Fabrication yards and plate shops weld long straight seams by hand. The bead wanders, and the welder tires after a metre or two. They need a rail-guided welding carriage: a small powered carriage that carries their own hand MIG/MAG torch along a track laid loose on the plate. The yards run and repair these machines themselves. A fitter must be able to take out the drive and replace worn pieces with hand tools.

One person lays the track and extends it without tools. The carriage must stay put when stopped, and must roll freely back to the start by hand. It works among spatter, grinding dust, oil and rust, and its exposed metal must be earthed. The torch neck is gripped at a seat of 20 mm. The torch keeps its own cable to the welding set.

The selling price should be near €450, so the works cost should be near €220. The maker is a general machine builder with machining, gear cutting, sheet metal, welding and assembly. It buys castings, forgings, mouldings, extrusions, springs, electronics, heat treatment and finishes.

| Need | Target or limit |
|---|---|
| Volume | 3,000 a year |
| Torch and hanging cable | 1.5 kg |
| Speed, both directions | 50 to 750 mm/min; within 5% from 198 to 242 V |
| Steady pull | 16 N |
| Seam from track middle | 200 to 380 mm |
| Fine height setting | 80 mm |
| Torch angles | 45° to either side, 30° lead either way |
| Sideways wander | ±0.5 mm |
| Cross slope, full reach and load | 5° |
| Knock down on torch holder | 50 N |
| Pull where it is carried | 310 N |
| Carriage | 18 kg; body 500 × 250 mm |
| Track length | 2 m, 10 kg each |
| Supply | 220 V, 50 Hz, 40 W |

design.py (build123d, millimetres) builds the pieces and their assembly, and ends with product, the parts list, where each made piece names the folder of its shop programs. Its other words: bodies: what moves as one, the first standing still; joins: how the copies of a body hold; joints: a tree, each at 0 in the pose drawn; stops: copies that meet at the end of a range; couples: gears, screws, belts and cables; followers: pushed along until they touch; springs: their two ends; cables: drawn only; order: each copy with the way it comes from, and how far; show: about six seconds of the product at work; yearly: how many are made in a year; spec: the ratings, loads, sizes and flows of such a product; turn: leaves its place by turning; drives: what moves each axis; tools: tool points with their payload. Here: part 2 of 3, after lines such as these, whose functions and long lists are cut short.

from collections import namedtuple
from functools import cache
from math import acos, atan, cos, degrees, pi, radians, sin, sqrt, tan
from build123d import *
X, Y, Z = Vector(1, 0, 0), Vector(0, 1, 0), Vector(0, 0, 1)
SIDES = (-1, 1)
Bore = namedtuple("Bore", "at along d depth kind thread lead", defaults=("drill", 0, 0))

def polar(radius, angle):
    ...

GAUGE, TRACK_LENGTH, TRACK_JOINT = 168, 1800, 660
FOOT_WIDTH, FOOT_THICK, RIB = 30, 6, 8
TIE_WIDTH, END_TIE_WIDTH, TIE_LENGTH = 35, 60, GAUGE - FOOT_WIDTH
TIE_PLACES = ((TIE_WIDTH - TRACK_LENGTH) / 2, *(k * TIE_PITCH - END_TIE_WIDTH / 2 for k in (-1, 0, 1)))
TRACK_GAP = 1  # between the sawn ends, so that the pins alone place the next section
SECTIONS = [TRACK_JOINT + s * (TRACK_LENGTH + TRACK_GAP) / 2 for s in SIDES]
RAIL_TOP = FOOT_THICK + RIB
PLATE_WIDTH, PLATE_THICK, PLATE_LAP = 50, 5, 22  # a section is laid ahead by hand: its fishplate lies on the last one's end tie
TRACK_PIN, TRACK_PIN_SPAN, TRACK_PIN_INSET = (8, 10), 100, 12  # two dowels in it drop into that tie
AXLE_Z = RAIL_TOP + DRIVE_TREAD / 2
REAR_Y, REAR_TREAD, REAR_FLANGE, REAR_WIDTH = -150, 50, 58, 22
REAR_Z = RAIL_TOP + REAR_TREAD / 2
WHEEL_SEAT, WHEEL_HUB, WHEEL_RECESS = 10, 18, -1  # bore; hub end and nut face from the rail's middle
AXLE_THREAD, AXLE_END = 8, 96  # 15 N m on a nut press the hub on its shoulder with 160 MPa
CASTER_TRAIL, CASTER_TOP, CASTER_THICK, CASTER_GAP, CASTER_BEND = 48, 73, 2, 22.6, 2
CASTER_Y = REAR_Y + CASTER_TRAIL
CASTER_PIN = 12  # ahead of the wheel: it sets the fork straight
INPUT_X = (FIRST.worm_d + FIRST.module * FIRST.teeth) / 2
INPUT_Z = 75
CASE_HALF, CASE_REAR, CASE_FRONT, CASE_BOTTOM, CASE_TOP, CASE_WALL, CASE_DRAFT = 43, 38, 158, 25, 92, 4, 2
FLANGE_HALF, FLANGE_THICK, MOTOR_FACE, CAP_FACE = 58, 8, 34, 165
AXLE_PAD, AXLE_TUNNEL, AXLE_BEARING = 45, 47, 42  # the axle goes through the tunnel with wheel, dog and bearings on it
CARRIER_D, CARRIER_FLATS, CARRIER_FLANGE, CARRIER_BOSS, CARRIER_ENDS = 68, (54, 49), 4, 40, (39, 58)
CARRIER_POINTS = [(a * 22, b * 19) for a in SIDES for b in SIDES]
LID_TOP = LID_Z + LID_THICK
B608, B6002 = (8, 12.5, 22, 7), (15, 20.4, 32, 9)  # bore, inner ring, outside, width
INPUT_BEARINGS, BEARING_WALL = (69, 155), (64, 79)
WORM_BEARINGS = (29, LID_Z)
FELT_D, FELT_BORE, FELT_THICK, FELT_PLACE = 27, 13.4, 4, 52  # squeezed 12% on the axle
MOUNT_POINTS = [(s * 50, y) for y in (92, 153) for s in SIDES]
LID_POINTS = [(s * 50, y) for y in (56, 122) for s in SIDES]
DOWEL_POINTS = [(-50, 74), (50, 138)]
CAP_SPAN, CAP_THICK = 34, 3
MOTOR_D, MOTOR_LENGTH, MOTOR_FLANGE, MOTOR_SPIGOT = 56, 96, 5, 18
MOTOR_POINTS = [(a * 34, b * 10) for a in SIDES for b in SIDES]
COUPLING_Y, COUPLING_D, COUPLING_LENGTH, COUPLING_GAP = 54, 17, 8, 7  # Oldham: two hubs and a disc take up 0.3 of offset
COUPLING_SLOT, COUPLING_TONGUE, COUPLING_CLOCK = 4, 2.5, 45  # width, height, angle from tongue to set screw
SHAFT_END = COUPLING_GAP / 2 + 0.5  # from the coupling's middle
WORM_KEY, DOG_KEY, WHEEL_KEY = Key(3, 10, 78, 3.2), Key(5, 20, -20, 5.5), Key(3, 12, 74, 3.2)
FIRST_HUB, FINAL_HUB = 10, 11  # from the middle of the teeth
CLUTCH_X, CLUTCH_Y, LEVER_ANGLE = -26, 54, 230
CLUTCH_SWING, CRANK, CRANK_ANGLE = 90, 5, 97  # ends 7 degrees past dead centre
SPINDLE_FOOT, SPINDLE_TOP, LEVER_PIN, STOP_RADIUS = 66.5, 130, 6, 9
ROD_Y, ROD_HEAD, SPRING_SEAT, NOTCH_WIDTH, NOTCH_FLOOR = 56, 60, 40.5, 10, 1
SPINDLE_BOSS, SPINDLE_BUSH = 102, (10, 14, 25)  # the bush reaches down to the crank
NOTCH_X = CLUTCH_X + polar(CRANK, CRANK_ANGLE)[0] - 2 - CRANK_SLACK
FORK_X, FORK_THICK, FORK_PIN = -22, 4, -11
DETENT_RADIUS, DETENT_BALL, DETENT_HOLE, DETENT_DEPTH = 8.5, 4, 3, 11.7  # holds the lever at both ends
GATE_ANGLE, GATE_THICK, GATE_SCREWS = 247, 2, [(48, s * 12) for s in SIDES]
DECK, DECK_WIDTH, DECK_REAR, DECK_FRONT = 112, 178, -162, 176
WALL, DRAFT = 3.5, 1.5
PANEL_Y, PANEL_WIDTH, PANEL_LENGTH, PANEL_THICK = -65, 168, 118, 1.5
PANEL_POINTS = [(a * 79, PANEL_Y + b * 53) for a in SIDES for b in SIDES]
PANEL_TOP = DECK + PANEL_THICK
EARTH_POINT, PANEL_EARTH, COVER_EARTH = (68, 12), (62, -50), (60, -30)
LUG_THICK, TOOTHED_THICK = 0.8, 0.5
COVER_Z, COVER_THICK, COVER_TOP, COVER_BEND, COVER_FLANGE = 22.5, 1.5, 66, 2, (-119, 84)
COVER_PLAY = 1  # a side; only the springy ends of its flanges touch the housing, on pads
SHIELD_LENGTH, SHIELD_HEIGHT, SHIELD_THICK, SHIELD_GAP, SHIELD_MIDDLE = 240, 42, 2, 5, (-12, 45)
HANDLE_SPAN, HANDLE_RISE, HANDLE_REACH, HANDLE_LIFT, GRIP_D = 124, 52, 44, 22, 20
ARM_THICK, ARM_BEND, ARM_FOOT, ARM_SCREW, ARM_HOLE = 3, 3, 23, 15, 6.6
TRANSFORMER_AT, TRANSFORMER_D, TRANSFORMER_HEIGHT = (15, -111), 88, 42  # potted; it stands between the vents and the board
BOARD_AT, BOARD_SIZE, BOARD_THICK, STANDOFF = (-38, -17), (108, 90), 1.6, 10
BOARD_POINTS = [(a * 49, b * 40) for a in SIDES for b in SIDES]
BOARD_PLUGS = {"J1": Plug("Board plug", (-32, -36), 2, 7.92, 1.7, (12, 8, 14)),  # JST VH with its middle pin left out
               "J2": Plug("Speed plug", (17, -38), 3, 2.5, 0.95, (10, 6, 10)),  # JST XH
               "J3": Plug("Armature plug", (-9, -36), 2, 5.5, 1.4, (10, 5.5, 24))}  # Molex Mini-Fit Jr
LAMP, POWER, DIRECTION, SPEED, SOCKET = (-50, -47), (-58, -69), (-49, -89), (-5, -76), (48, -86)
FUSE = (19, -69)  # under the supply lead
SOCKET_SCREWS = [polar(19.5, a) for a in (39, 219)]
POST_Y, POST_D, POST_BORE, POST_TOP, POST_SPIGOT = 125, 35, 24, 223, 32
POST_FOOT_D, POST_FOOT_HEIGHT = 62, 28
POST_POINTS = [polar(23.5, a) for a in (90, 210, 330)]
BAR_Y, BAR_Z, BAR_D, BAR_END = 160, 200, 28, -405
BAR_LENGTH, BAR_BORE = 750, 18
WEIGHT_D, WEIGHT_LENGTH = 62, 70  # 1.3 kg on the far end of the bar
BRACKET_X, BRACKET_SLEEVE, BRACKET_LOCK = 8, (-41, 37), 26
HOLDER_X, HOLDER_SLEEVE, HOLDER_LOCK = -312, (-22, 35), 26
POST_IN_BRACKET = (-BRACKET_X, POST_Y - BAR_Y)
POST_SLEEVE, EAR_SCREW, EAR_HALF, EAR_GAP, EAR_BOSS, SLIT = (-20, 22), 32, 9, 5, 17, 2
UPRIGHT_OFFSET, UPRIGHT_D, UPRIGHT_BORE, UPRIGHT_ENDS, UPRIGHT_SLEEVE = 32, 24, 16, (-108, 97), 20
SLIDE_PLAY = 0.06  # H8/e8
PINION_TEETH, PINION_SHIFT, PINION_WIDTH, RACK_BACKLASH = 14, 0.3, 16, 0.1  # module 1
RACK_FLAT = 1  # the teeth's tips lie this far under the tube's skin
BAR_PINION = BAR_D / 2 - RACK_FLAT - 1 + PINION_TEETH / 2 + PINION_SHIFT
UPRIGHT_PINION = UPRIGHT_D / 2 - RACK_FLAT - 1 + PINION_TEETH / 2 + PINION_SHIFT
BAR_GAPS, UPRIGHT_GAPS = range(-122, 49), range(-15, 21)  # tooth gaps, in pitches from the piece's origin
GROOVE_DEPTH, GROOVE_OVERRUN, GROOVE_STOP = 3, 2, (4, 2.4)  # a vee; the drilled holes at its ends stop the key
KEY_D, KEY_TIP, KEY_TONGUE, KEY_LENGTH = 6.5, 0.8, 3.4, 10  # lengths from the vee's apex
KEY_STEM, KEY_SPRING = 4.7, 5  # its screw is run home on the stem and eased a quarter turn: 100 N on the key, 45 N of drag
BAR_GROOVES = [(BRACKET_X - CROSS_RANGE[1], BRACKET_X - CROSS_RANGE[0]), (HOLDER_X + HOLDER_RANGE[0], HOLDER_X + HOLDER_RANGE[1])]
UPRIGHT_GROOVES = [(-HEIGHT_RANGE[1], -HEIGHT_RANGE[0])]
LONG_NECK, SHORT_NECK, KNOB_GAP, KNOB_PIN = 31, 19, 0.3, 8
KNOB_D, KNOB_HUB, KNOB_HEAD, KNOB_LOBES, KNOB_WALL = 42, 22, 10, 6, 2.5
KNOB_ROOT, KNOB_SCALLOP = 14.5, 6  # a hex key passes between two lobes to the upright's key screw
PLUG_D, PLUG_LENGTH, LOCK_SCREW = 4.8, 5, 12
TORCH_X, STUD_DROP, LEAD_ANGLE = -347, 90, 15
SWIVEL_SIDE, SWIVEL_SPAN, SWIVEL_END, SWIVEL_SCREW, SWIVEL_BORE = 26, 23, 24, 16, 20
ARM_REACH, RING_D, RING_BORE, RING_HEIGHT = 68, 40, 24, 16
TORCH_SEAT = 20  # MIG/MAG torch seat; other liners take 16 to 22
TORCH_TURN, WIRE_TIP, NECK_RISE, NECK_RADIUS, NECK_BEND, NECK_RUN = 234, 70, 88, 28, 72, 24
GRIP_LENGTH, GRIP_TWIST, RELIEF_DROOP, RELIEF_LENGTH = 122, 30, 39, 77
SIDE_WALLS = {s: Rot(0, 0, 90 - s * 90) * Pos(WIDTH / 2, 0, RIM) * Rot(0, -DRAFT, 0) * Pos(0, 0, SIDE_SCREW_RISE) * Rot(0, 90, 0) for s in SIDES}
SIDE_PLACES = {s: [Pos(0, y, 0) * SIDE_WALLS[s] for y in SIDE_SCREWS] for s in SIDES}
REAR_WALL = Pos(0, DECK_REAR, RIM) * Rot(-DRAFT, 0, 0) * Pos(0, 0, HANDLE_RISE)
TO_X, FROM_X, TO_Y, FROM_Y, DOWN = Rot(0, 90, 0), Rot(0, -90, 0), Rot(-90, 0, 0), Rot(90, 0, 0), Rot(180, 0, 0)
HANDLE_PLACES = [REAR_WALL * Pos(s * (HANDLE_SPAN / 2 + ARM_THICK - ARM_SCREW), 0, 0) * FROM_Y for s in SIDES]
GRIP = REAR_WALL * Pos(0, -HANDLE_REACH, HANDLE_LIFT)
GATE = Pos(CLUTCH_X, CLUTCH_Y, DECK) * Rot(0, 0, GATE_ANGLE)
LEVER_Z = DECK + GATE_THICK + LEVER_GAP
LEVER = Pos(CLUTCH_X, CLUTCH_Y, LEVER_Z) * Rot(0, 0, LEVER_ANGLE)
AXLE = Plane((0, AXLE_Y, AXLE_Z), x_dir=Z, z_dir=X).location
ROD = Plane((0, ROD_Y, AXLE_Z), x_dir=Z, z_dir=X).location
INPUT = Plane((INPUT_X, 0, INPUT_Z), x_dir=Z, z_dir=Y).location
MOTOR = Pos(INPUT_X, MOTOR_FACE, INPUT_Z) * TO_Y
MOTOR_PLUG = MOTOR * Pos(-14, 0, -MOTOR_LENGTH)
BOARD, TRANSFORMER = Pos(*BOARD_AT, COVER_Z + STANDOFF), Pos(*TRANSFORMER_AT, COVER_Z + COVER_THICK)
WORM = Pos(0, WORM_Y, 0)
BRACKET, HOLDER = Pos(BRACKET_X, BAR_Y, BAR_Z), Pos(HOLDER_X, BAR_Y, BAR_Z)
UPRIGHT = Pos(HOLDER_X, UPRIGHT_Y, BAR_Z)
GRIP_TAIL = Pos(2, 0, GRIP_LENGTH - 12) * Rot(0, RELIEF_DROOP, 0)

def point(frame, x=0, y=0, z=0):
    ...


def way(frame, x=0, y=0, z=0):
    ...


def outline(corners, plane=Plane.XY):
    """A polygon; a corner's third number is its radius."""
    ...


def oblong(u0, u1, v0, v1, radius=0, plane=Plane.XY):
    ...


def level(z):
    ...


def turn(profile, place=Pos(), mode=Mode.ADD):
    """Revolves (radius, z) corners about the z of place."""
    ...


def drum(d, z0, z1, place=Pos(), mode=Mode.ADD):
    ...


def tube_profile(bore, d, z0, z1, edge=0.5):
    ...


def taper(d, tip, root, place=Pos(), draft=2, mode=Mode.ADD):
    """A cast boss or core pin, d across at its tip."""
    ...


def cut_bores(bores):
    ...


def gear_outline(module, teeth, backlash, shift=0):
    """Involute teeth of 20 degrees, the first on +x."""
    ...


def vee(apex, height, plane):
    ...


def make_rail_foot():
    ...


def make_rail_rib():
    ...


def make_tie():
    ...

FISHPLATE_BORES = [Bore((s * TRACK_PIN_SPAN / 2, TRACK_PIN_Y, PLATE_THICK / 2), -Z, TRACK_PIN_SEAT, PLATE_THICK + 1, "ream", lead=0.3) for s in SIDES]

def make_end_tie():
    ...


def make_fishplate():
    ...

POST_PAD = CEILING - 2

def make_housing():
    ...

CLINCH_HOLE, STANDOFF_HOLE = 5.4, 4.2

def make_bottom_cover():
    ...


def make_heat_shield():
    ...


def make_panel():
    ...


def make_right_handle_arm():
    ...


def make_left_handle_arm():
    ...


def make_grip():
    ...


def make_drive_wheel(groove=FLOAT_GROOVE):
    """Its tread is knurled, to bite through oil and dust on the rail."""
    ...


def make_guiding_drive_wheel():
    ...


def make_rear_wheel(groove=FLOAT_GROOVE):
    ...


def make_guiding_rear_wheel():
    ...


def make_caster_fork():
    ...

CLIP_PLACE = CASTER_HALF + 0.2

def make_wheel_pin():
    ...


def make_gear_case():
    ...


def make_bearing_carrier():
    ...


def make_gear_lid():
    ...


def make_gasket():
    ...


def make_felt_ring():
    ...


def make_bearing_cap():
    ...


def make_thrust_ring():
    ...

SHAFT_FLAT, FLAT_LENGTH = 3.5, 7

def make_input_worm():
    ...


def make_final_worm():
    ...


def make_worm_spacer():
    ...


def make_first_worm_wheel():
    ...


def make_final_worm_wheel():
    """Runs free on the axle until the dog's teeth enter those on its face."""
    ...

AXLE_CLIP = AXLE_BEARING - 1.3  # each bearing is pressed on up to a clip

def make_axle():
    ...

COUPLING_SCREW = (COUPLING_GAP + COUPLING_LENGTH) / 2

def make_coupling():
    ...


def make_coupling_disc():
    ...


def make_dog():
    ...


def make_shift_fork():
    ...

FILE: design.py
FORK_HUB = [(6.5, FORK_X), (7, FORK_X + 0.5), (7, FORK_X + FORK_THICK), (8, FORK_X + FORK_THICK), *tube_profile(10, 16, FORK_X, -4)[2:]]
FORK_PIN_BORES = [Bore((8, 0, FORK_PIN), -X, 3, 17)]


def make_fork_hub():
    with BuildPart() as hub:
        turn(FORK_HUB)
        cut_bores(FORK_PIN_BORES)
    return hub.part


SHIFT_ROD = [(0, -45), (4.2, -45), (4.97, -44.2), (4.97, ROD_HEAD), (7.5, ROD_HEAD), (7.5, ROD_HEAD + 2.5), (7, ROD_HEAD + 3), (0, ROD_HEAD + 3)]


def make_shift_rod():
    with BuildPart() as rod:
        turn(SHIFT_ROD)
        extrude(oblong(NOTCH_FLOOR, 6, -6, 6, plane=level(NOTCH_X)), NOTCH_WIDTH, mode=Mode.SUBTRACT)
        cut_bores(FORK_PIN_BORES)
    return rod.part


CRANK_TOP = SPINDLE_BOSS - SPINDLE_BUSH[2] - 0.05
SPINDLE = [(0, SPINDLE_FOOT), (8.5, SPINDLE_FOOT), (9, SPINDLE_FOOT + 0.5), (9, CRANK_TOP - 0.5), (8.5, CRANK_TOP), (4.98, CRANK_TOP),
           (4.98, SPINDLE_TOP - 0.8), (4.2, SPINDLE_TOP), (0, SPINDLE_TOP)]
CRANK_BORE = Bore((*polar(CRANK, CRANK_ANGLE - LEVER_ANGLE), SPINDLE_FOOT), Z, 4, 7, "ream", lead=0.3)
SPINDLE_PIN_BORE = Bore((0, 5, LEVER_Z + LEVER_PIN), -Y, 3, 11)


def make_clutch_spindle():
    with BuildPart() as spindle:
        turn(SPINDLE)
        cut_bores([CRANK_BORE, SPINDLE_PIN_BORE])
    return spindle.part


LEVER_PARTING, LEVER_REACH = 11, 54
LEVER_BORES = [Bore((0, 0, 0), Z, 10, 17, "seat", lead=0.5), Bore((STOP_RADIUS, 0, 0), Z, 3, 5.9, "flat"),
               Bore((-DETENT_RADIUS, 0, 0), Z, DETENT_BALL + 0.1, DETENT_DEPTH, "flat")]
LEVER_PIN_BORE = Bore((0, 12.5, LEVER_PIN), -Y, 3, 26)


@cache
def clutch_lever_casting():
    with BuildPart() as lever:
        blade = [(-14, -4, 2), (LEVER_REACH, -3, 2), (LEVER_REACH, 3, 2), (-14, 4, 2)]
        extrude(outline(blade, level(LEVER_PARTING)), 13, taper=2)
        fillet(lever.edges().group_by(Axis.Z)[-1], 1.2)
        turn([(0, 0), (12, 0), (12.4, LEVER_PARTING), (9, 20, 2), (0, 20)])
    return lever.part


def make_clutch_lever():
    with BuildPart() as lever:
        add(clutch_lever_casting())
        cut_bores([*LEVER_BORES, LEVER_PIN_BORE])
    return lever.part


def make_gate_plate():
    with BuildPart() as plate:
        extrude(oblong(-16, 54, -19, 19, 4), GATE_THICK)
        with BuildSketch():
            Circle(10.5 / 2)
            with Locations(GATE_SCREWS):
                Circle(3.4 / 2)
            with BuildLine(mode=Mode.PRIVATE):
                swing = CenterArc((0, 0), STOP_RADIUS, LEVER_ANGLE - GATE_ANGLE + 1, CLUTCH_SWING - 2)
            SlotArc(swing, 3.3)  # its ends stop the lever
            with Locations([polar(-DETENT_RADIUS, LEVER_ANGLE - GATE_ANGLE + a) for a in (0, CLUTCH_SWING)]):
                Circle(DETENT_HOLE / 2)
        extrude(amount=GATE_THICK, both=True, mode=Mode.SUBTRACT)
    return plate.part


BALL_SEATED = sqrt(DETENT_BALL ** 2 - DETENT_HOLE ** 2) / 2  # its centre over the gate plate
DETENT = LEVER * Pos(-DETENT_RADIUS, 0, DECK + GATE_THICK + BALL_SEATED - LEVER_Z)
Spring = namedtuple("Spring", "wire d coils free fitted")
CLUTCH_SPRING = Spring(1.4, 14, 6, 29, ROD_HEAD - SPRING_SEAT)  # 31 N engaged, 43 N released; slipping wheels push the dog back with 21 N at most
DETENT_SPRING = Spring(0.6, 3.8, 8, 12.5, 9.35)  # 16 N on the ball


def coil_spring(spring):
    """The room that its coils take."""
    with BuildPart() as coils:
        drum(spring.d, 0, spring.fitted)
        Hole(spring.d / 2 - spring.wire)
    return coils.part


def make_clutch_spring():
    return coil_spring(CLUTCH_SPRING)


def make_detent_spring():
    return coil_spring(DETENT_SPRING)


# ================================================================ Speed control

def make_speed_board():
    with BuildPart() as board:
        with BuildSketch():
            Rectangle(*BOARD_SIZE)
            with Locations(BOARD_POINTS):
                Circle(3.2 / 2, mode=Mode.SUBTRACT)
            for plug in BOARD_PLUGS.values():
                with Locations(plug.at), GridLocations(plug.pitch, 0, plug.poles, 1):
                    Circle(plug.drill / 2, mode=Mode.SUBTRACT)
        extrude(amount=BOARD_THICK)
    return board.part


# ================================================================ Post, bracket, cross bar, holder

POST_SHOULDER = DECK + POST_FOOT_HEIGHT
POST = [(POST_SPIGOT / 2 - 0.5, POST_PAD + 1), (POST_SPIGOT / 2 - 0.03, POST_PAD + 2), (POST_SPIGOT / 2 - 0.03, POST_SHOULDER),  # play for retaining compound
        (POST_D / 2 - 0.02, POST_SHOULDER), *tube_profile(POST_BORE, POST_D - 0.04, POST_PAD + 1, POST_TOP, 1)[2:]]
POST_FOOT = [(POST_FOOT_D / 2 - 0.5, 0), (POST_FOOT_D / 2, 0.5), (POST_FOOT_D / 2, 9), (POST_FOOT_D / 2 - 2, 12), (22, 15.5), (19.5, 19), (18.5, POST_FOOT_HEIGHT),
             *tube_profile(POST_SPIGOT, POST_FOOT_D, 0, POST_FOOT_HEIGHT)[4:]]
POST_FOOT_BORES = [Bore((x, y, 0), Z, 6, 10.5, "tap", 8.5, 0.3) for x, y in POST_POINTS]


def make_post():
    with BuildPart() as post:
        turn(POST)
    return post.part


def make_post_foot():
    with BuildPart() as foot:
        turn(POST_FOOT)
        cut_bores(POST_FOOT_BORES)
    return foot.part


def standing_boss(d, z0, z1, place):
    """Drafted both ways from the parting at z = 0."""
    lean = tan(radians(2))
    turn([(0, z0), (d / 2 + z0 * lean, z0, 1.5), (d / 2, 0), (d / 2 - z1 * lean, z1, 1.5), (0, z1)], place)


def lying_boss(d, z0, z1, place):
    """Lies in the parting; its ends are shallow cones, for draft."""
    crown = d / 2 * tan(radians(3))
    turn([(0, z0), (d / 2, z0 + crown, 1.5), (d / 2, z1 - crown, 1.5), (0, z1)], place)


PINION_MOUTH, KEY_BOSS, LOCK_BOSS = 16, 20, 14  # from the pinion's middle; from the tube's skin
BAR_LOCK = Pos(0, 0, BAR_D / 2)  # on top, where the bar is plain
UPRIGHT_LOCK = Pos(UPRIGHT_D / 2, -UPRIGHT_OFFSET) * Rot(0, 90, 0)


def bar_slide(sleeve, lock):
    """Sleeve, pinion housing, key boss and lock boss, which bracket and holder share."""
    lying_boss(37, *sleeve, TO_X)
    standing_boss(26, -PINION_MOUTH, 13, Pos(0, BAR_PINION))
    taper(13, LONG_NECK, 10, Pos(0, BAR_PINION))
    taper(15, -BAR_D / 2 - KEY_BOSS, -10)
    taper(13, LOCK_BOSS, -2, Pos(lock, 0) * BAR_LOCK)


def pinion_bores(place, neck):
    along = way(place, z=1)
    return [Bore(point(place, z=-PINION_MOUTH), along, 17.2, PINION_MOUTH + PINION_WIDTH / 2 + 0.2, "flat"),
            Bore(point(place, z=PINION_WIDTH / 2 + 0.2), along, 8, neck - PINION_WIDTH / 2 + 1, "ream", lead=0.5)]


def key_bores(skin, inward):
    """A thread for the screw, and behind it the key's reamed guide."""
    mouth = Vector(skin) - inward * KEY_BOSS
    return [Bore(mouth, inward, 8, 12, "tap", 10, 0.3), Bore(mouth + inward * 12, inward, KEY_D, KEY_BOSS - 10, "ream")]


def lock_bore(place):
    return Bore(point(place, z=LOCK_BOSS), way(place, z=-1), 6, LOCK_BOSS + 2, "tap", 12)


def bar_slide_bores(sleeve, lock):
    """From below, along the bar, and for the lock screw."""
    return ([*pinion_bores(Pos(0, BAR_PINION), LONG_NECK), *key_bores((0, 0, -BAR_D / 2), Z)],
            [Bore((sleeve[0], 0, 0), X, BAR_D, sleeve[1] - sleeve[0] + 1, "seat", lead=1.3)], [lock_bore(Pos(lock, 0) * BAR_LOCK)])


@cache
def bar_bracket_casting():
    x, y = POST_IN_BRACKET
    with BuildPart() as bracket:
        standing_boss(45, *POST_SLEEVE, Pos(x, y))
        bar_slide(BRACKET_SLEEVE, BRACKET_LOCK)
        with BuildPart() as ears:
            extrude(oblong(x - EAR_HALF - 0.5, x + EAR_HALF + 0.5, y - EAR_SCREW - 11, y - 15, 2), 14, both=True, taper=2)
            fillet(ears.edges().group_by(Axis.Z)[0] + ears.edges().group_by(Axis.Z)[-1], 1.2)
            extrude(oblong(x - EAR_GAP / 2, x + EAR_GAP / 2, y - EAR_SCREW - 15, y - 10), 15, both=True, taper=-2, mode=Mode.SUBTRACT)
        lying_boss(14, EAR_HALF - 2, EAR_BOSS, Pos(x, y - EAR_SCREW) * TO_X)
    return bracket.part


BRACKET_BELOW, BRACKET_ALONG, BRACKET_LOCK_BORES = bar_slide_bores(BRACKET_SLEEVE, BRACKET_LOCK)
EAR = Vector(POST_IN_BRACKET[0], POST_IN_BRACKET[1] - EAR_SCREW, 0)
BRACKET_BELOW += [Bore((*POST_IN_BRACKET, POST_SLEEVE[0]), Z, POST_D, POST_SLEEVE[1] - POST_SLEEVE[0] + 1, "seat", lead=0.8)]
BRACKET_ALONG += [Bore(EAR - X * (EAR_HALF + 2), X, 15, 2, "flat"), Bore(EAR - X * EAR_HALF, X, 9, EAR_HALF, "flat"), Bore(EAR, X, 8, EAR_BOSS + 4.5, "tap", EAR_BOSS + 2.5)]
BRACKET_BORES = BRACKET_BELOW + BRACKET_ALONG + BRACKET_LOCK_BORES


def make_bar_bracket():
    x, y = POST_IN_BRACKET
    with BuildPart() as bracket:
        add(bar_bracket_casting())
        cut_bores(BRACKET_BORES)
        extrude(oblong(x - SLIT / 2, x + SLIT / 2, y - 50, y), 30, both=True, mode=Mode.SUBTRACT)
    return bracket.part


HEIGHT_PINION = Pos(0, -UPRIGHT_OFFSET - UPRIGHT_PINION) * FROM_X


@cache
def holder_block_casting():
    with BuildPart() as holder:
        standing_boss(34, -UPRIGHT_SLEEVE, UPRIGHT_SLEEVE, Pos(0, -UPRIGHT_OFFSET))
        bar_slide(HOLDER_SLEEVE, HOLDER_LOCK)
        extrude(oblong(-7, 7, -UPRIGHT_OFFSET, 0, 2), 11, both=True, taper=2)  # web between the sleeves
        turn([(0, -PINION_MOUTH), (13, 0.7 - PINION_MOUTH, 1.5), (13, 11, 2), (7, SHORT_NECK - 0.4, 1), (0, SHORT_NECK)], HEIGHT_PINION)
        lying_boss(15, 5, UPRIGHT_D / 2 + KEY_BOSS, Pos(0, -UPRIGHT_OFFSET) * FROM_X)
        lying_boss(14, -2, LOCK_BOSS, UPRIGHT_LOCK)
    return holder.part


HOLDER_BELOW, HOLDER_ALONG, HOLDER_LOCK_BORES = bar_slide_bores(HOLDER_SLEEVE, HOLDER_LOCK)
HOLDER_BELOW += [Bore((0, -UPRIGHT_OFFSET, -UPRIGHT_SLEEVE), Z, UPRIGHT_D, 2 * UPRIGHT_SLEEVE + 1, "seat", lead=0.8)]
HOLDER_ALONG += key_bores((-UPRIGHT_D / 2, -UPRIGHT_OFFSET, 0), X)
HOLDER_PINION_BORES = [*pinion_bores(HEIGHT_PINION, SHORT_NECK), lock_bore(UPRIGHT_LOCK)]
HOLDER_BORES = HOLDER_BELOW + HOLDER_ALONG + HOLDER_LOCK_BORES + HOLDER_PINION_BORES


def make_holder_block():
    with BuildPart() as holder:
        add(holder_block_casting())
        cut_bores(HOLDER_BORES)
    return holder.part


def groove_stops(d, grooves):
    return [Bore((x + s * GROOVE_OVERRUN, 0, -d / 2), Z, *GROOVE_STOP) for groove in grooves for s, x in zip(SIDES, groove)]


def rack_tube(d, bore, ends, gaps, grooves):
    """A tube along x with a module 1 rack on +y and closed key grooves on -z."""
    tips = d / 2 - RACK_FLAT
    turn(tube_profile(bore, d - SLIDE_PLAY, *ends, 1), TO_X)
    mouth, floor = (pi / 4 + rise * tan(radians(20)) for rise in (1, -1.25))
    teeth = [(k * pi + u, v) for k in gaps for u, v in ((-mouth, tips), (-floor, tips - 2.25), (floor, tips - 2.25), (mouth, tips))]
    extrude(outline([(ends[0] - 1, d), (ends[0] - 1, tips), *teeth, (ends[1] + 1, tips), (ends[1] + 1, d)]), d / 2, both=True, mode=Mode.SUBTRACT)
    for start, end in grooves:
        section = vee(GROOVE_DEPTH - d / 2, -GROOVE_DEPTH, Plane.YZ.offset(start - GROOVE_OVERRUN))
        extrude(section, end - start + 2 * GROOVE_OVERRUN, dir=X, mode=Mode.SUBTRACT)
    cut_bores(groove_stops(d, grooves))


BAR_ENDS = (BAR_END, BAR_END + BAR_LENGTH)


def make_cross_bar():
    with BuildPart() as bar:
        rack_tube(BAR_D, BAR_BORE, BAR_ENDS, BAR_GAPS, BAR_GROOVES)
    return bar.part


COUNTERWEIGHT = tube_profile(BAR_D + 0.1, WEIGHT_D, -WEIGHT_LENGTH / 2, WEIGHT_LENGTH / 2, 1)
WEIGHT_BORES = [Bore((0, WEIGHT_D / 2, 0), -Y, 8, 23, "tap", 20.5)]


def make_counterweight():
    with BuildPart() as weight:
        turn(COUNTERWEIGHT)
        cut_bores(WEIGHT_BORES)
    return weight.part


STUD_FLATS = 22
UPRIGHT_BORES = {s: [Bore((-STUD_DROP, 0, s * UPRIGHT_D / 2), Z * -s, 19, (UPRIGHT_D - STUD_FLATS) / 2, "flat")] for s in SIDES}
UPRIGHT_BORES[-1] += [Bore((-STUD_DROP, 0, -STUD_FLATS / 2), Z, 8.1, UPRIGHT_D, lead=0.5)]
FOOT_PLUG_SEAT = Bore((UPRIGHT_ENDS[0], 0, 0), X, 17, 35, "ream")
FOOT_PLUG, FOOT_PLUG_BORE = tube_profile(0, 16.97, -16, 16), Bore((8.5, 0, 0), -X, 8.5, 18)


def make_foot_plug():
    """Fills the tube where the stud's nut clamps it."""
    with BuildPart() as plug:
        turn(FOOT_PLUG)
        cut_bores([FOOT_PLUG_BORE])
    return plug.part


def make_upright():
    with BuildPart() as upright:
        rack_tube(UPRIGHT_D, UPRIGHT_BORE, UPRIGHT_ENDS, UPRIGHT_GAPS, UPRIGHT_GROOVES)
        cut_bores([*UPRIGHT_BORES[-1], *UPRIGHT_BORES[1], FOOT_PLUG_SEAT])
    return upright.part


def pinion_stem(neck):
    end = neck + KNOB_GAP + 18
    return [(3.98, PINION_WIDTH / 2), (3.98, end - 0.5), (3.5, end), (0, end)]


def pinion_pin_bore(neck):
    return Bore((4, 0, neck + KNOB_GAP + KNOB_PIN), -X, 3, 9)


def make_bar_pinion(neck=LONG_NECK):
    with BuildPart() as pinion:
        extrude(gear_outline(1, PINION_TEETH, RACK_BACKLASH, PINION_SHIFT), PINION_WIDTH / 2, both=True)
        turn([(0, PINION_WIDTH / 2), *pinion_stem(neck)])
        cut_bores([pinion_pin_bore(neck)])
    return pinion.part


def make_height_pinion():
    return make_bar_pinion(SHORT_NECK)


@cache
def knob_head(inset=0):
    with BuildPart() as head:
        with BuildSketch(mode=Mode.PRIVATE) as star:
            Circle(KNOB_D / 2 - inset)
            with PolarLocations(KNOB_ROOT + KNOB_SCALLOP, KNOB_LOBES):
                Circle(KNOB_SCALLOP + inset, mode=Mode.SUBTRACT)
            fillet(star.vertices(), max(3 - inset, 1))
        top = KNOB_HUB + KNOB_HEAD - inset
        rim = star.sketch_local.face()
        loft([level(z) * rim.scale(size) for z, size in ((KNOB_HUB, 1), (top - 2, 0.97), (top - 0.6, 0.94), (top, 0.87))], ruled=True)
    return head.part


def knob_hub():
    with BuildPart() as hub:
        taper(12.5, 0, KNOB_HUB + KNOB_HEAD - 2, draft=1.5)
    return hub.part


@cache
def knob_casting():
    with BuildPart() as knob:
        add(knob_head())
        add(knob_head(KNOB_WALL), mode=Mode.SUBTRACT)
        add(knob_hub())
    return knob.part


KNOB_BORE, KNOB_PIN_BORE = Bore((0, 0, 0), Z, 8, 27, "ream", lead=0.5), Bore((7, 0, KNOB_PIN), -X, 3, 15)


def make_knob():
    with BuildPart() as knob:
        add(knob_casting())
        cut_bores([KNOB_BORE, KNOB_PIN_BORE])
    return knob.part


KEY_BODY = tube_profile(0, KEY_D - 0.03, -KEY_LENGTH, -KEY_TIP, 0.3)
FRICTION_KEY = [(0, -KEY_LENGTH - KEY_STEM), (1.2, -KEY_LENGTH - KEY_STEM), (1.5, 0.3 - KEY_LENGTH - KEY_STEM), (1.5, -KEY_LENGTH), *KEY_BODY[:-1]]
FIBRE_PLUG = tube_profile(0, PLUG_D, -0.2, PLUG_LENGTH, 0.2)


def make_friction_key():
    """Its tongue wedges into the tube's groove, without play; its stem guides the disc springs."""
    with BuildPart() as key:
        turn(FRICTION_KEY)
        with BuildSketch(Plane.YZ):
            Rectangle(2 * KEY_D, 2 * KEY_TONGUE)
            add(vee(0, -KEY_TONGUE, Plane.XY), mode=Mode.SUBTRACT)
        extrude(amount=KEY_D, both=True, mode=Mode.SUBTRACT)
    return key.part


def make_fibre_plug():
    with BuildPart() as plug:
        turn(FIBRE_PLUG)
        drum(BAR_D, -PLUG_D, PLUG_D, Pos(0, 0, -BAR_D / 2) * TO_X, Mode.SUBTRACT)
    return plug.part


# ================================================================ Swivel and torch clamp

STUD_COLLAR = HOLDER_X - TORCH_X - SWIVEL_SIDE / 2
JOURNAL = SWIVEL_BORE / 2 - 0.015


def journal_end(z):
    """A swivel journal from its shoulder at z, with the groove for a DIN 6799 12 clip."""
    clip = z + SWIVEL_SIDE + 0.1
    return [(JOURNAL, z), (JOURNAL, clip - 0.8), (JOURNAL - 0.8, clip), (6, clip), (6, clip + 1.35), (7, clip + 1.35), (7, clip + 3), (6.5, clip + 3.5), (0, clip + 3.5)]


SWIVEL_STUD = [(0, -24), (3.1, -24), (4, -23.1), (4, STUD_FLATS / 2), (9, STUD_FLATS / 2), (9, STUD_COLLAR - 7), (12, STUD_COLLAR - 4), (12, STUD_COLLAR),
               *journal_end(STUD_COLLAR)]
RING_FLAT = RING_D / 2 - 1
TORCH_ARM = [(0, RING_FLAT - 3 - ARM_REACH), (3.5, RING_FLAT - 3 - ARM_REACH), (3.95, RING_FLAT - 2.5 - ARM_REACH), (3.95, RING_FLAT - ARM_REACH),
             (8, RING_FLAT - ARM_REACH), (12.5, -28), (12.5, -SWIVEL_SIDE / 2 - 0.5), (12, -SWIVEL_SIDE / 2), *journal_end(-SWIVEL_SIDE / 2)]


def make_swivel_stud():
    with BuildPart() as stud:
        turn(SWIVEL_STUD)
    return stud.part


def make_torch_arm():
    with BuildPart() as arm:
        turn(TORCH_ARM)
    return arm.part


def swivel_bores(along, bore_z, screw_z):
    """One journal's bore and the other's clamp screw, which share a face."""
    face = along * (-SWIVEL_SIDE / 2)
    return [Bore(face + Z * bore_z, along, SWIVEL_BORE, SWIVEL_SIDE + 1, "ream", lead=0.5), Bore(face + Z * screw_z, along, 8.5, SWIVEL_SIDE / 2 - 0.7),
            Bore(Z * screw_z, along, 8, SWIVEL_SIDE / 2 + 5, "tap", SWIVEL_SIDE / 2 + 2.6)]


SWIVEL_X_BORES = swivel_bores(X, 0, -SWIVEL_SPAN - SWIVEL_SCREW)
SWIVEL_Y_BORES = swivel_bores(-Y, -SWIVEL_SPAN, SWIVEL_SCREW)


def make_swivel_clamp():
    half, bottom = SWIVEL_SIDE / 2, -SWIVEL_SPAN - SWIVEL_END
    with BuildPart() as clamp:
        extrude(oblong(-half, half, -half, half, 2, level(bottom)), SWIVEL_END - bottom)
        cut_bores(SWIVEL_X_BORES + SWIVEL_Y_BORES)
        extrude(oblong(-half, half, -SLIT / 2, SLIT / 2), SWIVEL_END, mode=Mode.SUBTRACT)
        extrude(oblong(-SLIT / 2, SLIT / 2, -half, half, plane=level(bottom)), SWIVEL_END, mode=Mode.SUBTRACT)
    return clamp.part


TORCH_RING = tube_profile(RING_BORE, RING_D, -RING_HEIGHT / 2, RING_HEIGHT / 2)
RING_SCREW, RING_SEAT = -16, 5
RING_BORES = [Bore((0, RING_FLAT, 0), -Y, 8, 4, "flat"), Bore((RING_SCREW, RING_D / 2, 0), -Y, 7.5, RING_D / 2 - RING_SEAT, "flat"),
              Bore((RING_SCREW, RING_SEAT, 0), -Y, 4.5, RING_SEAT - 0.5), Bore((RING_SCREW, 0, 0), -Y, 4, 17.5, "tap", 16)]


def make_torch_ring():
    with BuildPart() as ring:
        turn(TORCH_RING)
        extrude(oblong(-10, 10, RING_FLAT, RING_D), RING_HEIGHT, both=True, mode=Mode.SUBTRACT)
        cut_bores(RING_BORES)
        extrude(oblong(-RING_D, 0, -SLIT / 2, SLIT / 2), RING_HEIGHT, both=True, mode=Mode.SUBTRACT)
    return ring.part


LINER_D = RING_BORE - 0.03
LINER = [*tube_profile(0, LINER_D, -RING_HEIGHT / 2 - 2, 0)[:2], (LINER_D / 2, RING_HEIGHT / 2), (15, RING_HEIGHT / 2),
         *tube_profile(TORCH_SEAT, 30, -RING_HEIGHT / 2 - 2, RING_HEIGHT / 2 + 3)[2:]]


def make_torch_liner():
    """Slit, so that the ring's screw squeezes it on the torch; it keeps welding current out of the carriage.
    Its slit lies opposite the ring's, so that spatter finds no way from one to the other."""
    with BuildPart() as liner:
        turn(LINER)
        extrude(oblong(-RING_D, 0, -SLIT / 2, SLIT / 2), RING_HEIGHT, both=True, mode=Mode.SUBTRACT)
    return liner.part


# ================================================================ Standard parts and bought units

HEADS = {"ISO4762": {4: (7, 4, 3), 6: (10, 6, 5)}, "ISO7380": {6: (10.5, 3.3, 4)}, "ISO7045": {3: (5.6, 2.4, 0), 4: (8, 3.1, 0)}}  # across, high, key


def hexagon(across, z0, z1, mode=Mode.ADD):
    extrude(outline([polar(across / 2 / cos(pi / 6), a) for a in range(0, 360, 60)], level(z0)), z1 - z0, mode=mode)


def shank(d, length):
    return [(0, -length), (d * 0.4, -length), (d / 2, d / 10 - length), (d / 2, 0)]


def screw(standard, d, length):
    across, high, key = HEADS[standard][d]
    with BuildPart() as part:
        turn([*shank(d, length), (across / 2, 0), (across / 2, high, 0.5 if standard == "ISO4762" else high * 0.7), (0, high)])
        if key:
            hexagon(key, high / 2, high, Mode.SUBTRACT)
        else:
            with Locations(Pos(0, 0, high), Pos(0, 0, high) * Rot(0, 0, 90)):
                Box(d, d / 5, high, mode=Mode.SUBTRACT)
    return part.part


def hex_bolt(d, length, across, high):
    with BuildPart() as part:
        turn([*shank(d, length), (0, 0)])
        hexagon(across, 0, high)
    return part.part


def set_screw(d, length):
    with BuildPart() as part:
        turn([*shank(d, length), (0, 0)])
        hexagon(d / 2, -d * 0.4, 0, Mode.SUBTRACT)
    return part.part


def wing_screw(d, length):
    wing = [(d * 0.6, d * 0.2), (d * 2, d * 0.9, d * 0.5), (d * 2, d * 2.1, d * 0.5), (d * 0.9, d * 2.1, d * 0.4), (d * 0.3, d * 0.9)]
    with BuildPart() as part:
        turn([*shank(d, length), (d * 0.85, 0), (d * 0.65, d * 1.1), (0, d * 1.1)])
        extrude(outline(wing + [(-c[0], *c[1:]) for c in reversed(wing)], Plane.XZ), d / 5, both=True)
    return part.part


def nut(d, across, high):
    with BuildPart() as part:
        hexagon(across, 0, high)
        Hole(d / 2)
    return part.part


def lock_nut(d, across, high):
    with BuildPart() as part:
        hexagon(across, 0, high)
        turn([(0, high), (across / 2 - 0.5, high), (across / 2 - 0.5, high + 0.3 * d, 1.1), (0, high + 0.3 * d)])
        Hole(d / 2)
    return part.part


def sleeve(bore, d, length, edge=0):
    with BuildPart() as part:
        turn(tube_profile(bore, d, 0, length, edge) if edge else [(bore / 2, 0), (d / 2, 0), (d / 2, length), (bore / 2, length)])
    return part.part


def grooved_pin(d, length):
    """The ridges beside its grooves, which grip, are drawn as a band."""
    with BuildPart() as part:
        turn(tube_profile(0, d, 0, length, d / 10))
        drum(d + 0.08, 0.6, length / 2)
    return part.part


def e_clip(groove, d, thick):
    with BuildPart() as part:
        drum(d, 0, thick)
        Hole(groove / 2)
        extrude(oblong(0, d, -groove * 0.42, groove * 0.42), thick, mode=Mode.SUBTRACT)
    return part.part


def feather_key(key):
    with BuildPart() as part:
        with BuildSketch(Plane.YZ.offset(key.floor)):
            SlotOverall(key.length, key.size, rotation=90)
        extrude(amount=key.size)
    return part.part


def turned_unit(profile):
    with BuildPart() as part:
        turn(profile)
    return part.part


def motor_case():
    with BuildPart() as case:
        turn([(4, -MOTOR_LENGTH + 3), (0, -MOTOR_LENGTH + 3), (0, -MOTOR_LENGTH), (MOTOR_D / 2, -MOTOR_LENGTH, 4), (MOTOR_D / 2, 0), (MOTOR_SPIGOT / 2, 0),
              (MOTOR_SPIGOT / 2, 2.5), (MOTOR_SPIGOT / 2 - 0.5, 3), (4, 3), (4, -8), (18, -8), (18, 10 - MOTOR_LENGTH), (4, 10 - MOTOR_LENGTH)])
        extrude(oblong(-40, 40, -16, 16, 5), -MOTOR_FLANGE)
        drum(8, -MOTOR_FLANGE, 0, mode=Mode.SUBTRACT)
        for u, v in MOTOR_POINTS:
            drum(4.5, -MOTOR_FLANGE, 0, Pos(u, v), Mode.SUBTRACT)
        for place in (TO_X, FROM_X):
            turn([(0, 8.1), (3, 8.1), (3, 17), (6, 17), (6, MOTOR_D / 2 + 2), (0, MOTOR_D / 2 + 2)], Pos(0, 0, 18 - MOTOR_LENGTH) * place)  # brush and its cap
    return case.part


def motor_rotor():
    end, tail = COUPLING_Y - MOTOR_FACE - SHAFT_END, 3.2 - MOTOR_LENGTH
    with BuildPart() as rotor:
        turn([(0, tail), (3.98, tail), (3.98, -85), (8, -85), (8, -71), (14, -71, 4), (17.5, -60), (17.5, -19), (14, -8.2, 4), (3.98, -8.2),
              (3.98, end - 0.5), (3.5, end), (0, end)])  # commutator, windings, core, shaft
        extrude(oblong(-4, 4, -5, -SHAFT_FLAT, plane=level(end)), -FLAT_LENGTH, mode=Mode.SUBTRACT)
    return rotor.part


# Solder lugs of the panel's fittings: depth under the panel's face, and places
LUGS = {LAMP: (24, [(-2.5, 0), (2.5, 0)]), POWER: (17, [(x, y) for y in (-3, 3) for x in (-3, 3)]), FUSE: (32, [(-3, 0), (3, 0)]),
        DIRECTION: (17, [(x, y) for y in (-4.5, 0, 4.5) for x in (-3, 3)]), SPEED: (17, [(-5, -8), (0, -9), (5, -8)]),
        SOCKET: (20, [polar(6, a) for a in (90, 210, 330)])}


def fitting(at, profile):
    """A panel fitting, with the panel's face at z = 0."""
    depth, places = LUGS[at]
    with BuildPart() as part:
        turn(profile)
        if at in (POWER, DIRECTION):
            extrude(oblong(-6, 6, -6.5, 6.5, plane=level(-PANEL_THICK)), PANEL_THICK + 4 - depth)
        if at == SOCKET:
            for x, y in SOCKET_SCREWS:
                drum(3.4, 0, 2, Pos(x, y), Mode.SUBTRACT)
        with Locations([(x, y, 2.5 - depth) for x, y in places]):
            Box(2, 0.8, 5)
    return part.part


TOGGLE = [(0, -2), (3, -2), (3, 7), (2.4, 7), (2.05, 5), (2.05, 2.95), (0, 2.95)]
TOGGLE_PIVOT, TOGGLE_THROW = 5, 14
NEON_LAMP = [(0, -20), (4.5, -20), (4.5, -10), (5, -10), (5, 0), (6.5, 0), (6.5, 2), (5, 2), (5, 8, 4), (0, 8)]
FUSE_HOLDER = [(0, -28), (5, -28), (5, -12), (6, -12), (6, 0), (7.5, 0), (7.5, 2), (6, 2), (6, 6, 1), (0, 6)]
POTENTIOMETER = [(0, -13), (12, -13), (12, -PANEL_THICK), (4.5, -PANEL_THICK), (4.5, 5), (3.05, 5), (3.05, -4), (5, -4), (5, -6), (0, -6)]
POT_SHAFT = [(0, -5.95), (4.9, -5.95), (4.9, -4.05), (3, -4.05), (3, 16), (0, 16)]
SPEED_KNOB = [(2.99, 5.5), (5.5, 5.5), (4.5, 20, 1), (0, 20), (0, 16), (2.99, 16)]
SUPPLY_SOCKET = [(0, -16), (12, -16), (12, 0), (23, 0), (23, 2), (12, 2), (12, 13), (10, 13), (10, 3), (0, 3)]
SUPPLY_PLUG = [(0, 3), (9.9, 3), (9.9, 13), (12, 13), (12, 5), (15, 5), (15, 16, 1), (11.5, 16), (11.5, 38), (9, 42), (9, 46), (5.5, 46), (5.5, 40), (0, 40)]
CLINCH_NUT = [(2, -0.9), (CLINCH_HOLE / 2, -0.9), (CLINCH_HOLE / 2, 0), (3.95, 0), (3.95, 2), (2, 2)]


def toggle_lever():
    with BuildPart() as lever:
        Sphere(2)
        turn([(0, 0), (1.2, 0), (1.9, 14, 1.5), (0, 14)])
    return lever.part


def board_plug(kind):
    long, wide, high = kind.size
    with BuildPart() as plug:
        extrude(oblong(-long / 2, long / 2, -wide / 2, wide / 2), high)
        extrude(oblong(-2.5, 2.5, wide / 2, wide / 2 + 1.5, plane=level(4)), high - 5)  # the latch keys it
    return plug.part


def transformer():
    with BuildPart() as case:
        turn([(0, 14), (3, 14), (3, 0), (TRANSFORMER_D / 2, 0), (TRANSFORMER_D / 2, TRANSFORMER_HEIGHT, 5), (0, TRANSFORMER_HEIGHT)])
    return case.part


def primary_plug():
    with BuildPart() as plug:
        extrude(oblong(-4, 4, -10, 10, 1), -24)
    return plug.part


def ball(d):
    with BuildPart() as part:
        Sphere(d / 2)
    return part.part


def motor_plug():
    with BuildPart() as plug:
        extrude(oblong(-8, 8, -4, 4, 1), -10)
    return plug.part


def earth_lug():
    with BuildPart() as lug:
        extrude(oblong(-4, 4, -16, 4, 3), LUG_THICK)
        Hole(4.3 / 2)
    return lug.part


CORD_D, CORD_BEND, WRAP_HALF = 6, 20, 10  # the cord leaves each wrap on a radius of over three diameters
CORD_ON_GRIP = (GRIP_D + CORD_D) / 2 + 0.2


def tape_wrap():
    with BuildPart() as wrap:
        with BuildSketch():
            for grow, mode in ((2.5, Mode.ADD), (0, Mode.SUBTRACT)):
                Circle(GRIP_D / 2 + grow, mode=mode)
                with Locations((0, CORD_ON_GRIP)):
                    Circle(CORD_D / 2 + 0.5 + grow, mode=mode)
        extrude(amount=WRAP_HALF, both=True)
    return wrap.part


NOZZLE_TOP, SEAT_TOP = -11, 14  # the liner grips the neck, so the hot nozzle comes off freely

GAS_NOZZLE = [(7, 12 - WIRE_TIP), (8, 12 - WIRE_TIP), (TORCH_SEAT / 2, 30 - WIRE_TIP), (TORCH_SEAT / 2, NOZZLE_TOP), (0, NOZZLE_TOP), (0, -20), (8, -20), (8, 30 - WIRE_TIP)]
CONTACT_TIP = [(0, -WIRE_TIP), (0.6, -WIRE_TIP), (0.6, 12 - WIRE_TIP), (2, 12 - WIRE_TIP), (4, 22 - WIRE_TIP), (4, -20), (0, -20)]
STRAIN_RELIEF = [(7, 0), *((13 - k / 6 - 2 * (k % 2), k * RELIEF_LENGTH / 22) for k in range(23)), (7, RELIEF_LENGTH)]


def swan_neck():
    with BuildPart() as neck:
        with BuildLine(mode=Mode.PRIVATE) as path:
            rise = Line((0, SEAT_TOP), (0, NECK_RISE))
            bend = JernArc(rise @ 1, rise % 1, NECK_RADIUS, -NECK_BEND)
            Line(bend @ 1, bend @ 1 + (bend % 1) * NECK_RUN)
        with BuildSketch(level(SEAT_TOP)):
            Circle(8)
        sweep(path=Plane.XZ * path.wire())
        drum(TORCH_SEAT, NOZZLE_TOP, SEAT_TOP)
    return neck.part


# Along the handle: place, offset toward the trigger, depth, width
HANDLE_ROWS = [(0, 1, 28, 26), (8, 2, 37, 31), (35, 3, 42, 34), (62, 2, 38, 33), (88, 0, 32, 30), (GRIP_LENGTH - 22, 0, 33, 30)]


def torch_handle():
    with BuildPart() as handle:
        rows = [(Pos(x, 0, z), deep, wide) for z, x, deep, wide in HANDLE_ROWS]
        rows += [(GRIP_TAIL * Pos(0, 0, 5) * Rot(0, -RELIEF_DROOP / 2, 0), 40, 35), (GRIP_TAIL * Pos(0, 0, 16), 35, 33)]
        for place, deep, wide in rows:
            with BuildSketch(place):
                RectangleRounded(deep, wide, wide * 0.42)
        loft()
        add(torch_trigger(), mode=Mode.SUBTRACT)
    return handle.part


def torch_trigger():
    with BuildPart() as trigger:
        extrude(outline([(12, 14), (23, 14, 2), (31, 68, 2), (12, 68)], Plane.XZ), 6, both=True)
    return trigger.part


# ================================================================ Assembly

def on_panel(at, z=0):
    return Pos(*at, PANEL_TOP + z)


def on_board(plug):
    return BOARD * Pos(*BOARD_PLUGS[plug].at, BOARD_THICK)


def along(frame, z):
    return frame * Pos(0, 0, z)


def pin_across(frame, length):
    return frame * TO_X * Pos(0, 0, -length / 2)


NEAR, FAR = (Pos(0, y, 0) for y in SECTIONS)
FEET, RIBS = ([Pos(s * GAUGE / 2, 0, z) for s in SIDES] for z in (FOOT_THICK / 2, RAIL_TOP - RIB / 2))
TIES = [Pos(0, y, FOOT_THICK / 2) for y in TIE_PLACES]
END_TIE = Pos(0, (TRACK_LENGTH - END_TIE_WIDTH) / 2, FOOT_THICK / 2)
FISHPLATE = Pos(0, (PLATE_WIDTH - TRACK_LENGTH) / 2 - TRACK_GAP - PLATE_LAP, FOOT_THICK + PLATE_THICK / 2)
OUTWARD = {-1: AXLE * DOWN, 1: AXLE}
CASTERS = {s: Pos(s * GAUGE / 2, REAR_Y, REAR_Z) for s in SIDES}
WORM_MESHED = WORM * Rot(0, 0, 90)
HUBS = [along(INPUT, COUPLING_Y) * p * Rot(0, 0, -COUPLING_CLOCK) for p in (DOWN, Pos())]
BEARING_PLACES = [*(along(INPUT, y) for y in INPUT_BEARINGS), *(along(WORM, z) for z in WORM_BEARINGS)]
BAR_PINIONS = [f * Pos(0, BAR_PINION) * Rot(0, 0, 270 - degrees(2 * f.position.X / PINION_TEETH)) for f in (BRACKET, HOLDER)]
UPRIGHT_PINION_PLACE = HOLDER * HEIGHT_PINION * Rot(0, 0, 90)
KNOBS = [*(along(p, LONG_NECK + KNOB_GAP) for p in BAR_PINIONS), along(UPRIGHT_PINION_PLACE, SHORT_NECK + KNOB_GAP)]
UPRIGHT_PLACE = UPRIGHT * Plane((0, 0, 0), x_dir=Z, z_dir=X).location
KEYS = [*(along(f, GROOVE_DEPTH - BAR_D / 2) for f in (BRACKET, HOLDER)), along(UPRIGHT_PLACE, GROOVE_DEPTH - UPRIGHT_D / 2)]
LOCKS = [along(p, -SLIDE_PLAY / 2) for p in (BRACKET * Pos(BRACKET_LOCK, 0) * BAR_LOCK, HOLDER * Pos(HOLDER_LOCK, 0) * BAR_LOCK, HOLDER * UPRIGHT_LOCK)]
SWIVEL_SCREWS = [Pos(0, 0, SWIVEL_SCREW) * TO_Y, Pos(0, 0, -SWIVEL_SPAN - SWIVEL_SCREW) * FROM_X * Rot(0, 0, 90)]
WEIGHT = Pos(BAR_ENDS[1] - WEIGHT_LENGTH / 2, BAR_Y, BAR_Z)
EARTHS = [Pos(*EARTH_POINT, LID_TOP) * Rot(0, 180, 0), Pos(*PANEL_EARTH, DECK) * Rot(0, 180, 0), Pos(*COVER_EARTH, COVER_Z + COVER_THICK)]  # on bare metal
WRAPS = [GRIP * Pos(x, 0, 0) * Rot(60, 0, 0) * TO_X for x in (-38, 35)]

if __name__ == "__main__":
    rail_foot, rail_rib, tie, caster_fork, wheel_pin = make_rail_foot(), make_rail_rib(), make_tie(), make_caster_fork(), make_wheel_pin()
    felt_ring, bar_pinion, knob, friction_key, fibre_plug = make_felt_ring(), make_bar_pinion(), make_knob(), make_friction_key(), make_fibre_plug()
    end_tie, fishplate, bearing_carrier, coupling = make_end_tie(), make_fishplate(), make_bearing_carrier(), make_coupling()
    assembly = Compound(children=[
        *[NEAR * p * rail_foot for p in FEET],  # Rail foot
        *[NEAR * p * rail_rib for p in RIBS],  # Rail rib
        *[NEAR * p * tie for p in TIES],  # Tie
        NEAR * END_TIE * end_tie,  # End tie-1
        NEAR * FISHPLATE * fishplate,  # Fishplate-1
        *[FAR * p * rail_foot for p in FEET],  # Far rail foot
        *[FAR * p * rail_rib for p in RIBS],  # Far rail rib
        *[FAR * p * tie for p in TIES],  # Far tie
        FAR * END_TIE * end_tie,  # Far end tie-1
        FAR * FISHPLATE * fishplate,  # Far fishplate-1
        *[p * FISHPLATE * Pos(b.at) * DOWN * sleeve(0, *TRACK_PIN, 0.8) for p in (NEAR, FAR) for b in FISHPLATE_BORES],  # Track pin
        Pos() * make_housing(),  # Housing-1
        Pos() * make_bottom_cover(),  # Bottom cover-1
        *[along(p, -WALL - COVER_PLAY - COVER_THICK) * DOWN * turned_unit(CLINCH_NUT) for s in SIDES for p in SIDE_PLACES[s]],  # Clinch nut
        along(SIDE_WALLS[-1], SHIELD_GAP) * Rot(0, 0, 180) * make_heat_shield(),  # Heat shield-1
        *[p * sleeve(4.3, 8, SHIELD_GAP) for p in SIDE_PLACES[-1]],  # Shield spacer
        *[along(p, SHIELD_GAP + SHIELD_THICK) * screw("ISO7045", 4, 16) for p in SIDE_PLACES[-1]],  # Shield screw
        *[p * screw("ISO7045", 4, 10) for p in SIDE_PLACES[1]],  # Cover screw
        REAR_WALL * Pos(-HANDLE_SPAN / 2 - ARM_THICK, 0, 0) * make_left_handle_arm(),  # Left handle arm-1
        REAR_WALL * Pos(HANDLE_SPAN / 2 + ARM_THICK, 0, 0) * make_right_handle_arm(),  # Right handle arm-1
        GRIP * TO_X * make_grip(),  # Grip-1
        *[along(GRIP * p, HANDLE_SPAN / 2 + ARM_THICK) * screw("ISO7380", 6, 12) for p in (FROM_X, TO_X)],  # Grip screw
        *[along(p, ARM_THICK) * screw("ISO7380", 6, 16) for p in HANDLE_PLACES],  # Handle screw
        *[along(p, -WALL) * DOWN * lock_nut(6, 10, 5.2) for p in HANDLE_PLACES],  # Handle nut
        *[CASTERS[s] * caster_fork for s in SIDES],  # Caster fork
        *[Pos(s * GAUGE / 2, CASTER_Y, CASTER_TOP - CASTER_THICK) * DOWN * hex_bolt(8, 16, 13, 5.3) for s in SIDES],  # Caster screw
        *[Pos(s * GAUGE / 2, REAR_Y + CASTER_PIN, CASTER_TOP - 3) * sleeve(2.4, 4, 12, 0.3) for s in SIDES],  # Caster pin
        CASTERS[-1] * TO_X * make_guiding_rear_wheel(),  # Guiding rear wheel-1
        CASTERS[1] * TO_X * make_rear_wheel(),  # Rear wheel-1
        *[pin_across(CASTERS[s], REAR_WIDTH) * sleeve(10, 14.04, REAR_WIDTH, 0.3) for s in SIDES],  # Wheel bush
        *[CASTERS[s] * Rot(0, -s * 90, 0) * wheel_pin for s in SIDES],  # Wheel pin
        *[along(CASTERS[s] * Rot(0, -s * 90, 0), CLIP_PLACE) * Rot(0, 0, 90 - s * 90) * e_clip(8, 16, 1) for s in SIDES],  # Pin clip
        Pos() * make_gear_case(),  # Gear case-1
        Pos(0, 0, CASE_TOP) * make_gasket(),  # Gasket-1
        Pos() * make_gear_lid(),  # Gear lid-1
        *[Pos(x, y, CASE_TOP - FLANGE_THICK) * grooved_pin(4, 16) for x, y in DOWEL_POINTS],  # Lid dowel
        *[Pos(x, y, LID_TOP) * screw("ISO4762", 4, 12) for x, y in LID_POINTS],  # Lid screw
        *[Pos(x, y, CASE_TOP - FLANGE_THICK) * DOWN * screw("ISO4762", 6, 25) for x, y in MOUNT_POINTS],  # Drive screw
        *[p * sleeve(B608[0], B608[1], B608[3]) for p in BEARING_PLACES],  # Worm bearing inner
        *[p * sleeve(B608[1] + 0.4, B608[2], B608[3], 0.3) for p in BEARING_PLACES],  # Worm bearing outer
        *[along(OUTWARD[s], AXLE_BEARING) * sleeve(B6002[0], B6002[1], B6002[3]) for s in SIDES],  # Axle bearing inner
        *[along(OUTWARD[s], AXLE_BEARING) * sleeve(B6002[1] + 0.4, B6002[2], B6002[3], 0.3) for s in SIDES],  # Axle bearing outer
        *[along(OUTWARD[s], FELT_PLACE) * felt_ring for s in SIDES],  # Felt ring
        *[OUTWARD[s] * bearing_carrier for s in SIDES],  # Bearing carrier
        *[OUTWARD[s] * Pos(u, v, AXLE_PAD + CARRIER_FLANGE) * screw("ISO4762", 4, 10) for s in SIDES for u, v in CARRIER_POINTS],  # Carrier screw
        INPUT * make_input_worm(),  # Input worm-1
        along(INPUT, INPUT_BEARINGS[1] + B608[3]) * make_thrust_ring(),  # Thrust ring-1
        along(INPUT, CAP_FACE) * make_bearing_cap(),  # Bearing cap-1
        *[INPUT * Pos(0, s * CAP_SPAN / 2, CAP_FACE + CAP_THICK) * screw("ISO4762", 4, 12) for s in SIDES],  # Cap screw
        WORM_MESHED * make_final_worm(),  # Final worm-1
        along(WORM_MESHED, WORM_KEY.at) * feather_key(WORM_KEY),  # Worm key-1
        along(WORM_MESHED, INPUT_Z) * make_first_worm_wheel(),  # First worm wheel-1
        along(WORM, INPUT_Z + FIRST_HUB) * make_worm_spacer(),  # Worm spacer-1
        AXLE * Rot(0, 0, 90) * make_final_worm_wheel(),  # Final worm wheel-1
        AXLE * make_axle(),  # Axle-1
        *[p * Rot(0, 0, a) * e_clip(12, 23, 1.3) for p, a in (*((along(OUTWARD[s], AXLE_CLIP), 0) for s in SIDES), (along(AXLE, FINAL_HUB + 0.05), 90))],  # Axle clip
        along(AXLE, DOG_KEY.at) * feather_key(DOG_KEY),  # Dog key-1
        *[along(OUTWARD[s], WHEEL_KEY.at) * feather_key(WHEEL_KEY) for s in SIDES],  # Wheel key
        along(OUTWARD[-1], GAUGE / 2) * make_guiding_drive_wheel(),  # Guiding drive wheel-1
        along(OUTWARD[1], GAUGE / 2) * make_drive_wheel(),  # Drive wheel-1
        *[along(OUTWARD[s], GAUGE / 2 + WHEEL_RECESS) * sleeve(8.4, 16, 1.6) for s in SIDES],  # Wheel washer
        *[along(OUTWARD[s], GAUGE / 2 + WHEEL_RECESS + 1.6) * lock_nut(AXLE_THREAD, 13, 6.8) for s in SIDES],  # Wheel nut
        MOTOR * motor_case(),  # Motor-1
        MOTOR_PLUG * motor_plug(),  # Motor plug-1
        MOTOR * motor_rotor(),  # Motor rotor-1
        *[MOTOR * Pos(u, v, -MOTOR_FLANGE) * DOWN * screw("ISO4762", 4, 12) for u, v in MOTOR_POINTS],  # Motor screw
        *[p * coupling for p in HUBS],  # Coupling
        HUBS[1] * make_coupling_disc(),  # Coupling disc-1
        *[Pos(INPUT_X, COUPLING_Y + s * COUPLING_SCREW, INPUT_Z + SHAFT_FLAT + 5) * set_screw(4, 5) for s in SIDES],  # Coupling screw
        AXLE * make_dog(),  # Dog-1
        Plane((FORK_X, ROD_Y, AXLE_Z), x_dir=-Z, z_dir=X).location * make_shift_fork(),  # Shift fork-1
        ROD * make_fork_hub(),  # Fork hub-1
        pin_across(along(ROD, FORK_PIN), 16) * sleeve(1.8, 3, 16, 0.2),  # Fork pin-1
        ROD * make_shift_rod(),  # Shift rod-1
        along(ROD, SPRING_SEAT) * make_clutch_spring(),  # Clutch spring-1
        along(LEVER, -LEVER_Z) * make_clutch_spindle(),  # Clutch spindle-1
        Pos(CLUTCH_X, CLUTCH_Y, SPINDLE_BOSS) * DOWN * sleeve(SPINDLE_BUSH[0], SPINDLE_BUSH[1] + 0.04, SPINDLE_BUSH[2], 0.3),  # Spindle bush-1
        along(LEVER, CRANK_BORE.depth - LEVER_Z) * Pos(CRANK_BORE.at) * DOWN * grooved_pin(4, 18),  # Crank pin-1
        GATE * make_gate_plate(),  # Gate plate-1
        *[GATE * Pos(u, v, GATE_THICK) * screw("ISO7045", 3, 8) for u, v in GATE_SCREWS],  # Gate screw
        LEVER * make_clutch_lever(),  # Clutch lever-1
        pin_across(along(LEVER, LEVER_PIN) * Rot(0, 0, 90), 24) * sleeve(1.8, 3, 24, 0.2),  # Lever pin-1
        LEVER * Pos(STOP_RADIUS, 0, LEVER_BORES[1].depth - 8) * sleeve(1.8, 3, 8, 0.2),  # Stop pin-1
        DETENT * ball(DETENT_BALL),  # Detent ball-1
        LEVER * Pos(-DETENT_RADIUS, 0, DETENT_DEPTH - DETENT_SPRING.fitted) * make_detent_spring(),  # Detent spring-1
        Pos(0, 0, DECK) * make_panel(),  # Panel-1
        *[on_panel(p) * screw("ISO7045", 4, 10) for p in PANEL_POINTS],  # Panel screw
        on_panel(LAMP) * fitting(LAMP, NEON_LAMP),  # Lamp-1
        on_panel(LAMP, -PANEL_THICK) * DOWN * nut(10, 16, 5),  # Lamp nut-1
        on_panel(FUSE) * fitting(FUSE, FUSE_HOLDER),  # Fuse holder-1
        on_panel(FUSE, -PANEL_THICK) * DOWN * nut(12, 18, 6),  # Fuse nut-1
        on_panel(POWER) * fitting(POWER, TOGGLE),  # Power switch-1
        on_panel(DIRECTION) * fitting(DIRECTION, TOGGLE),  # Direction switch-1
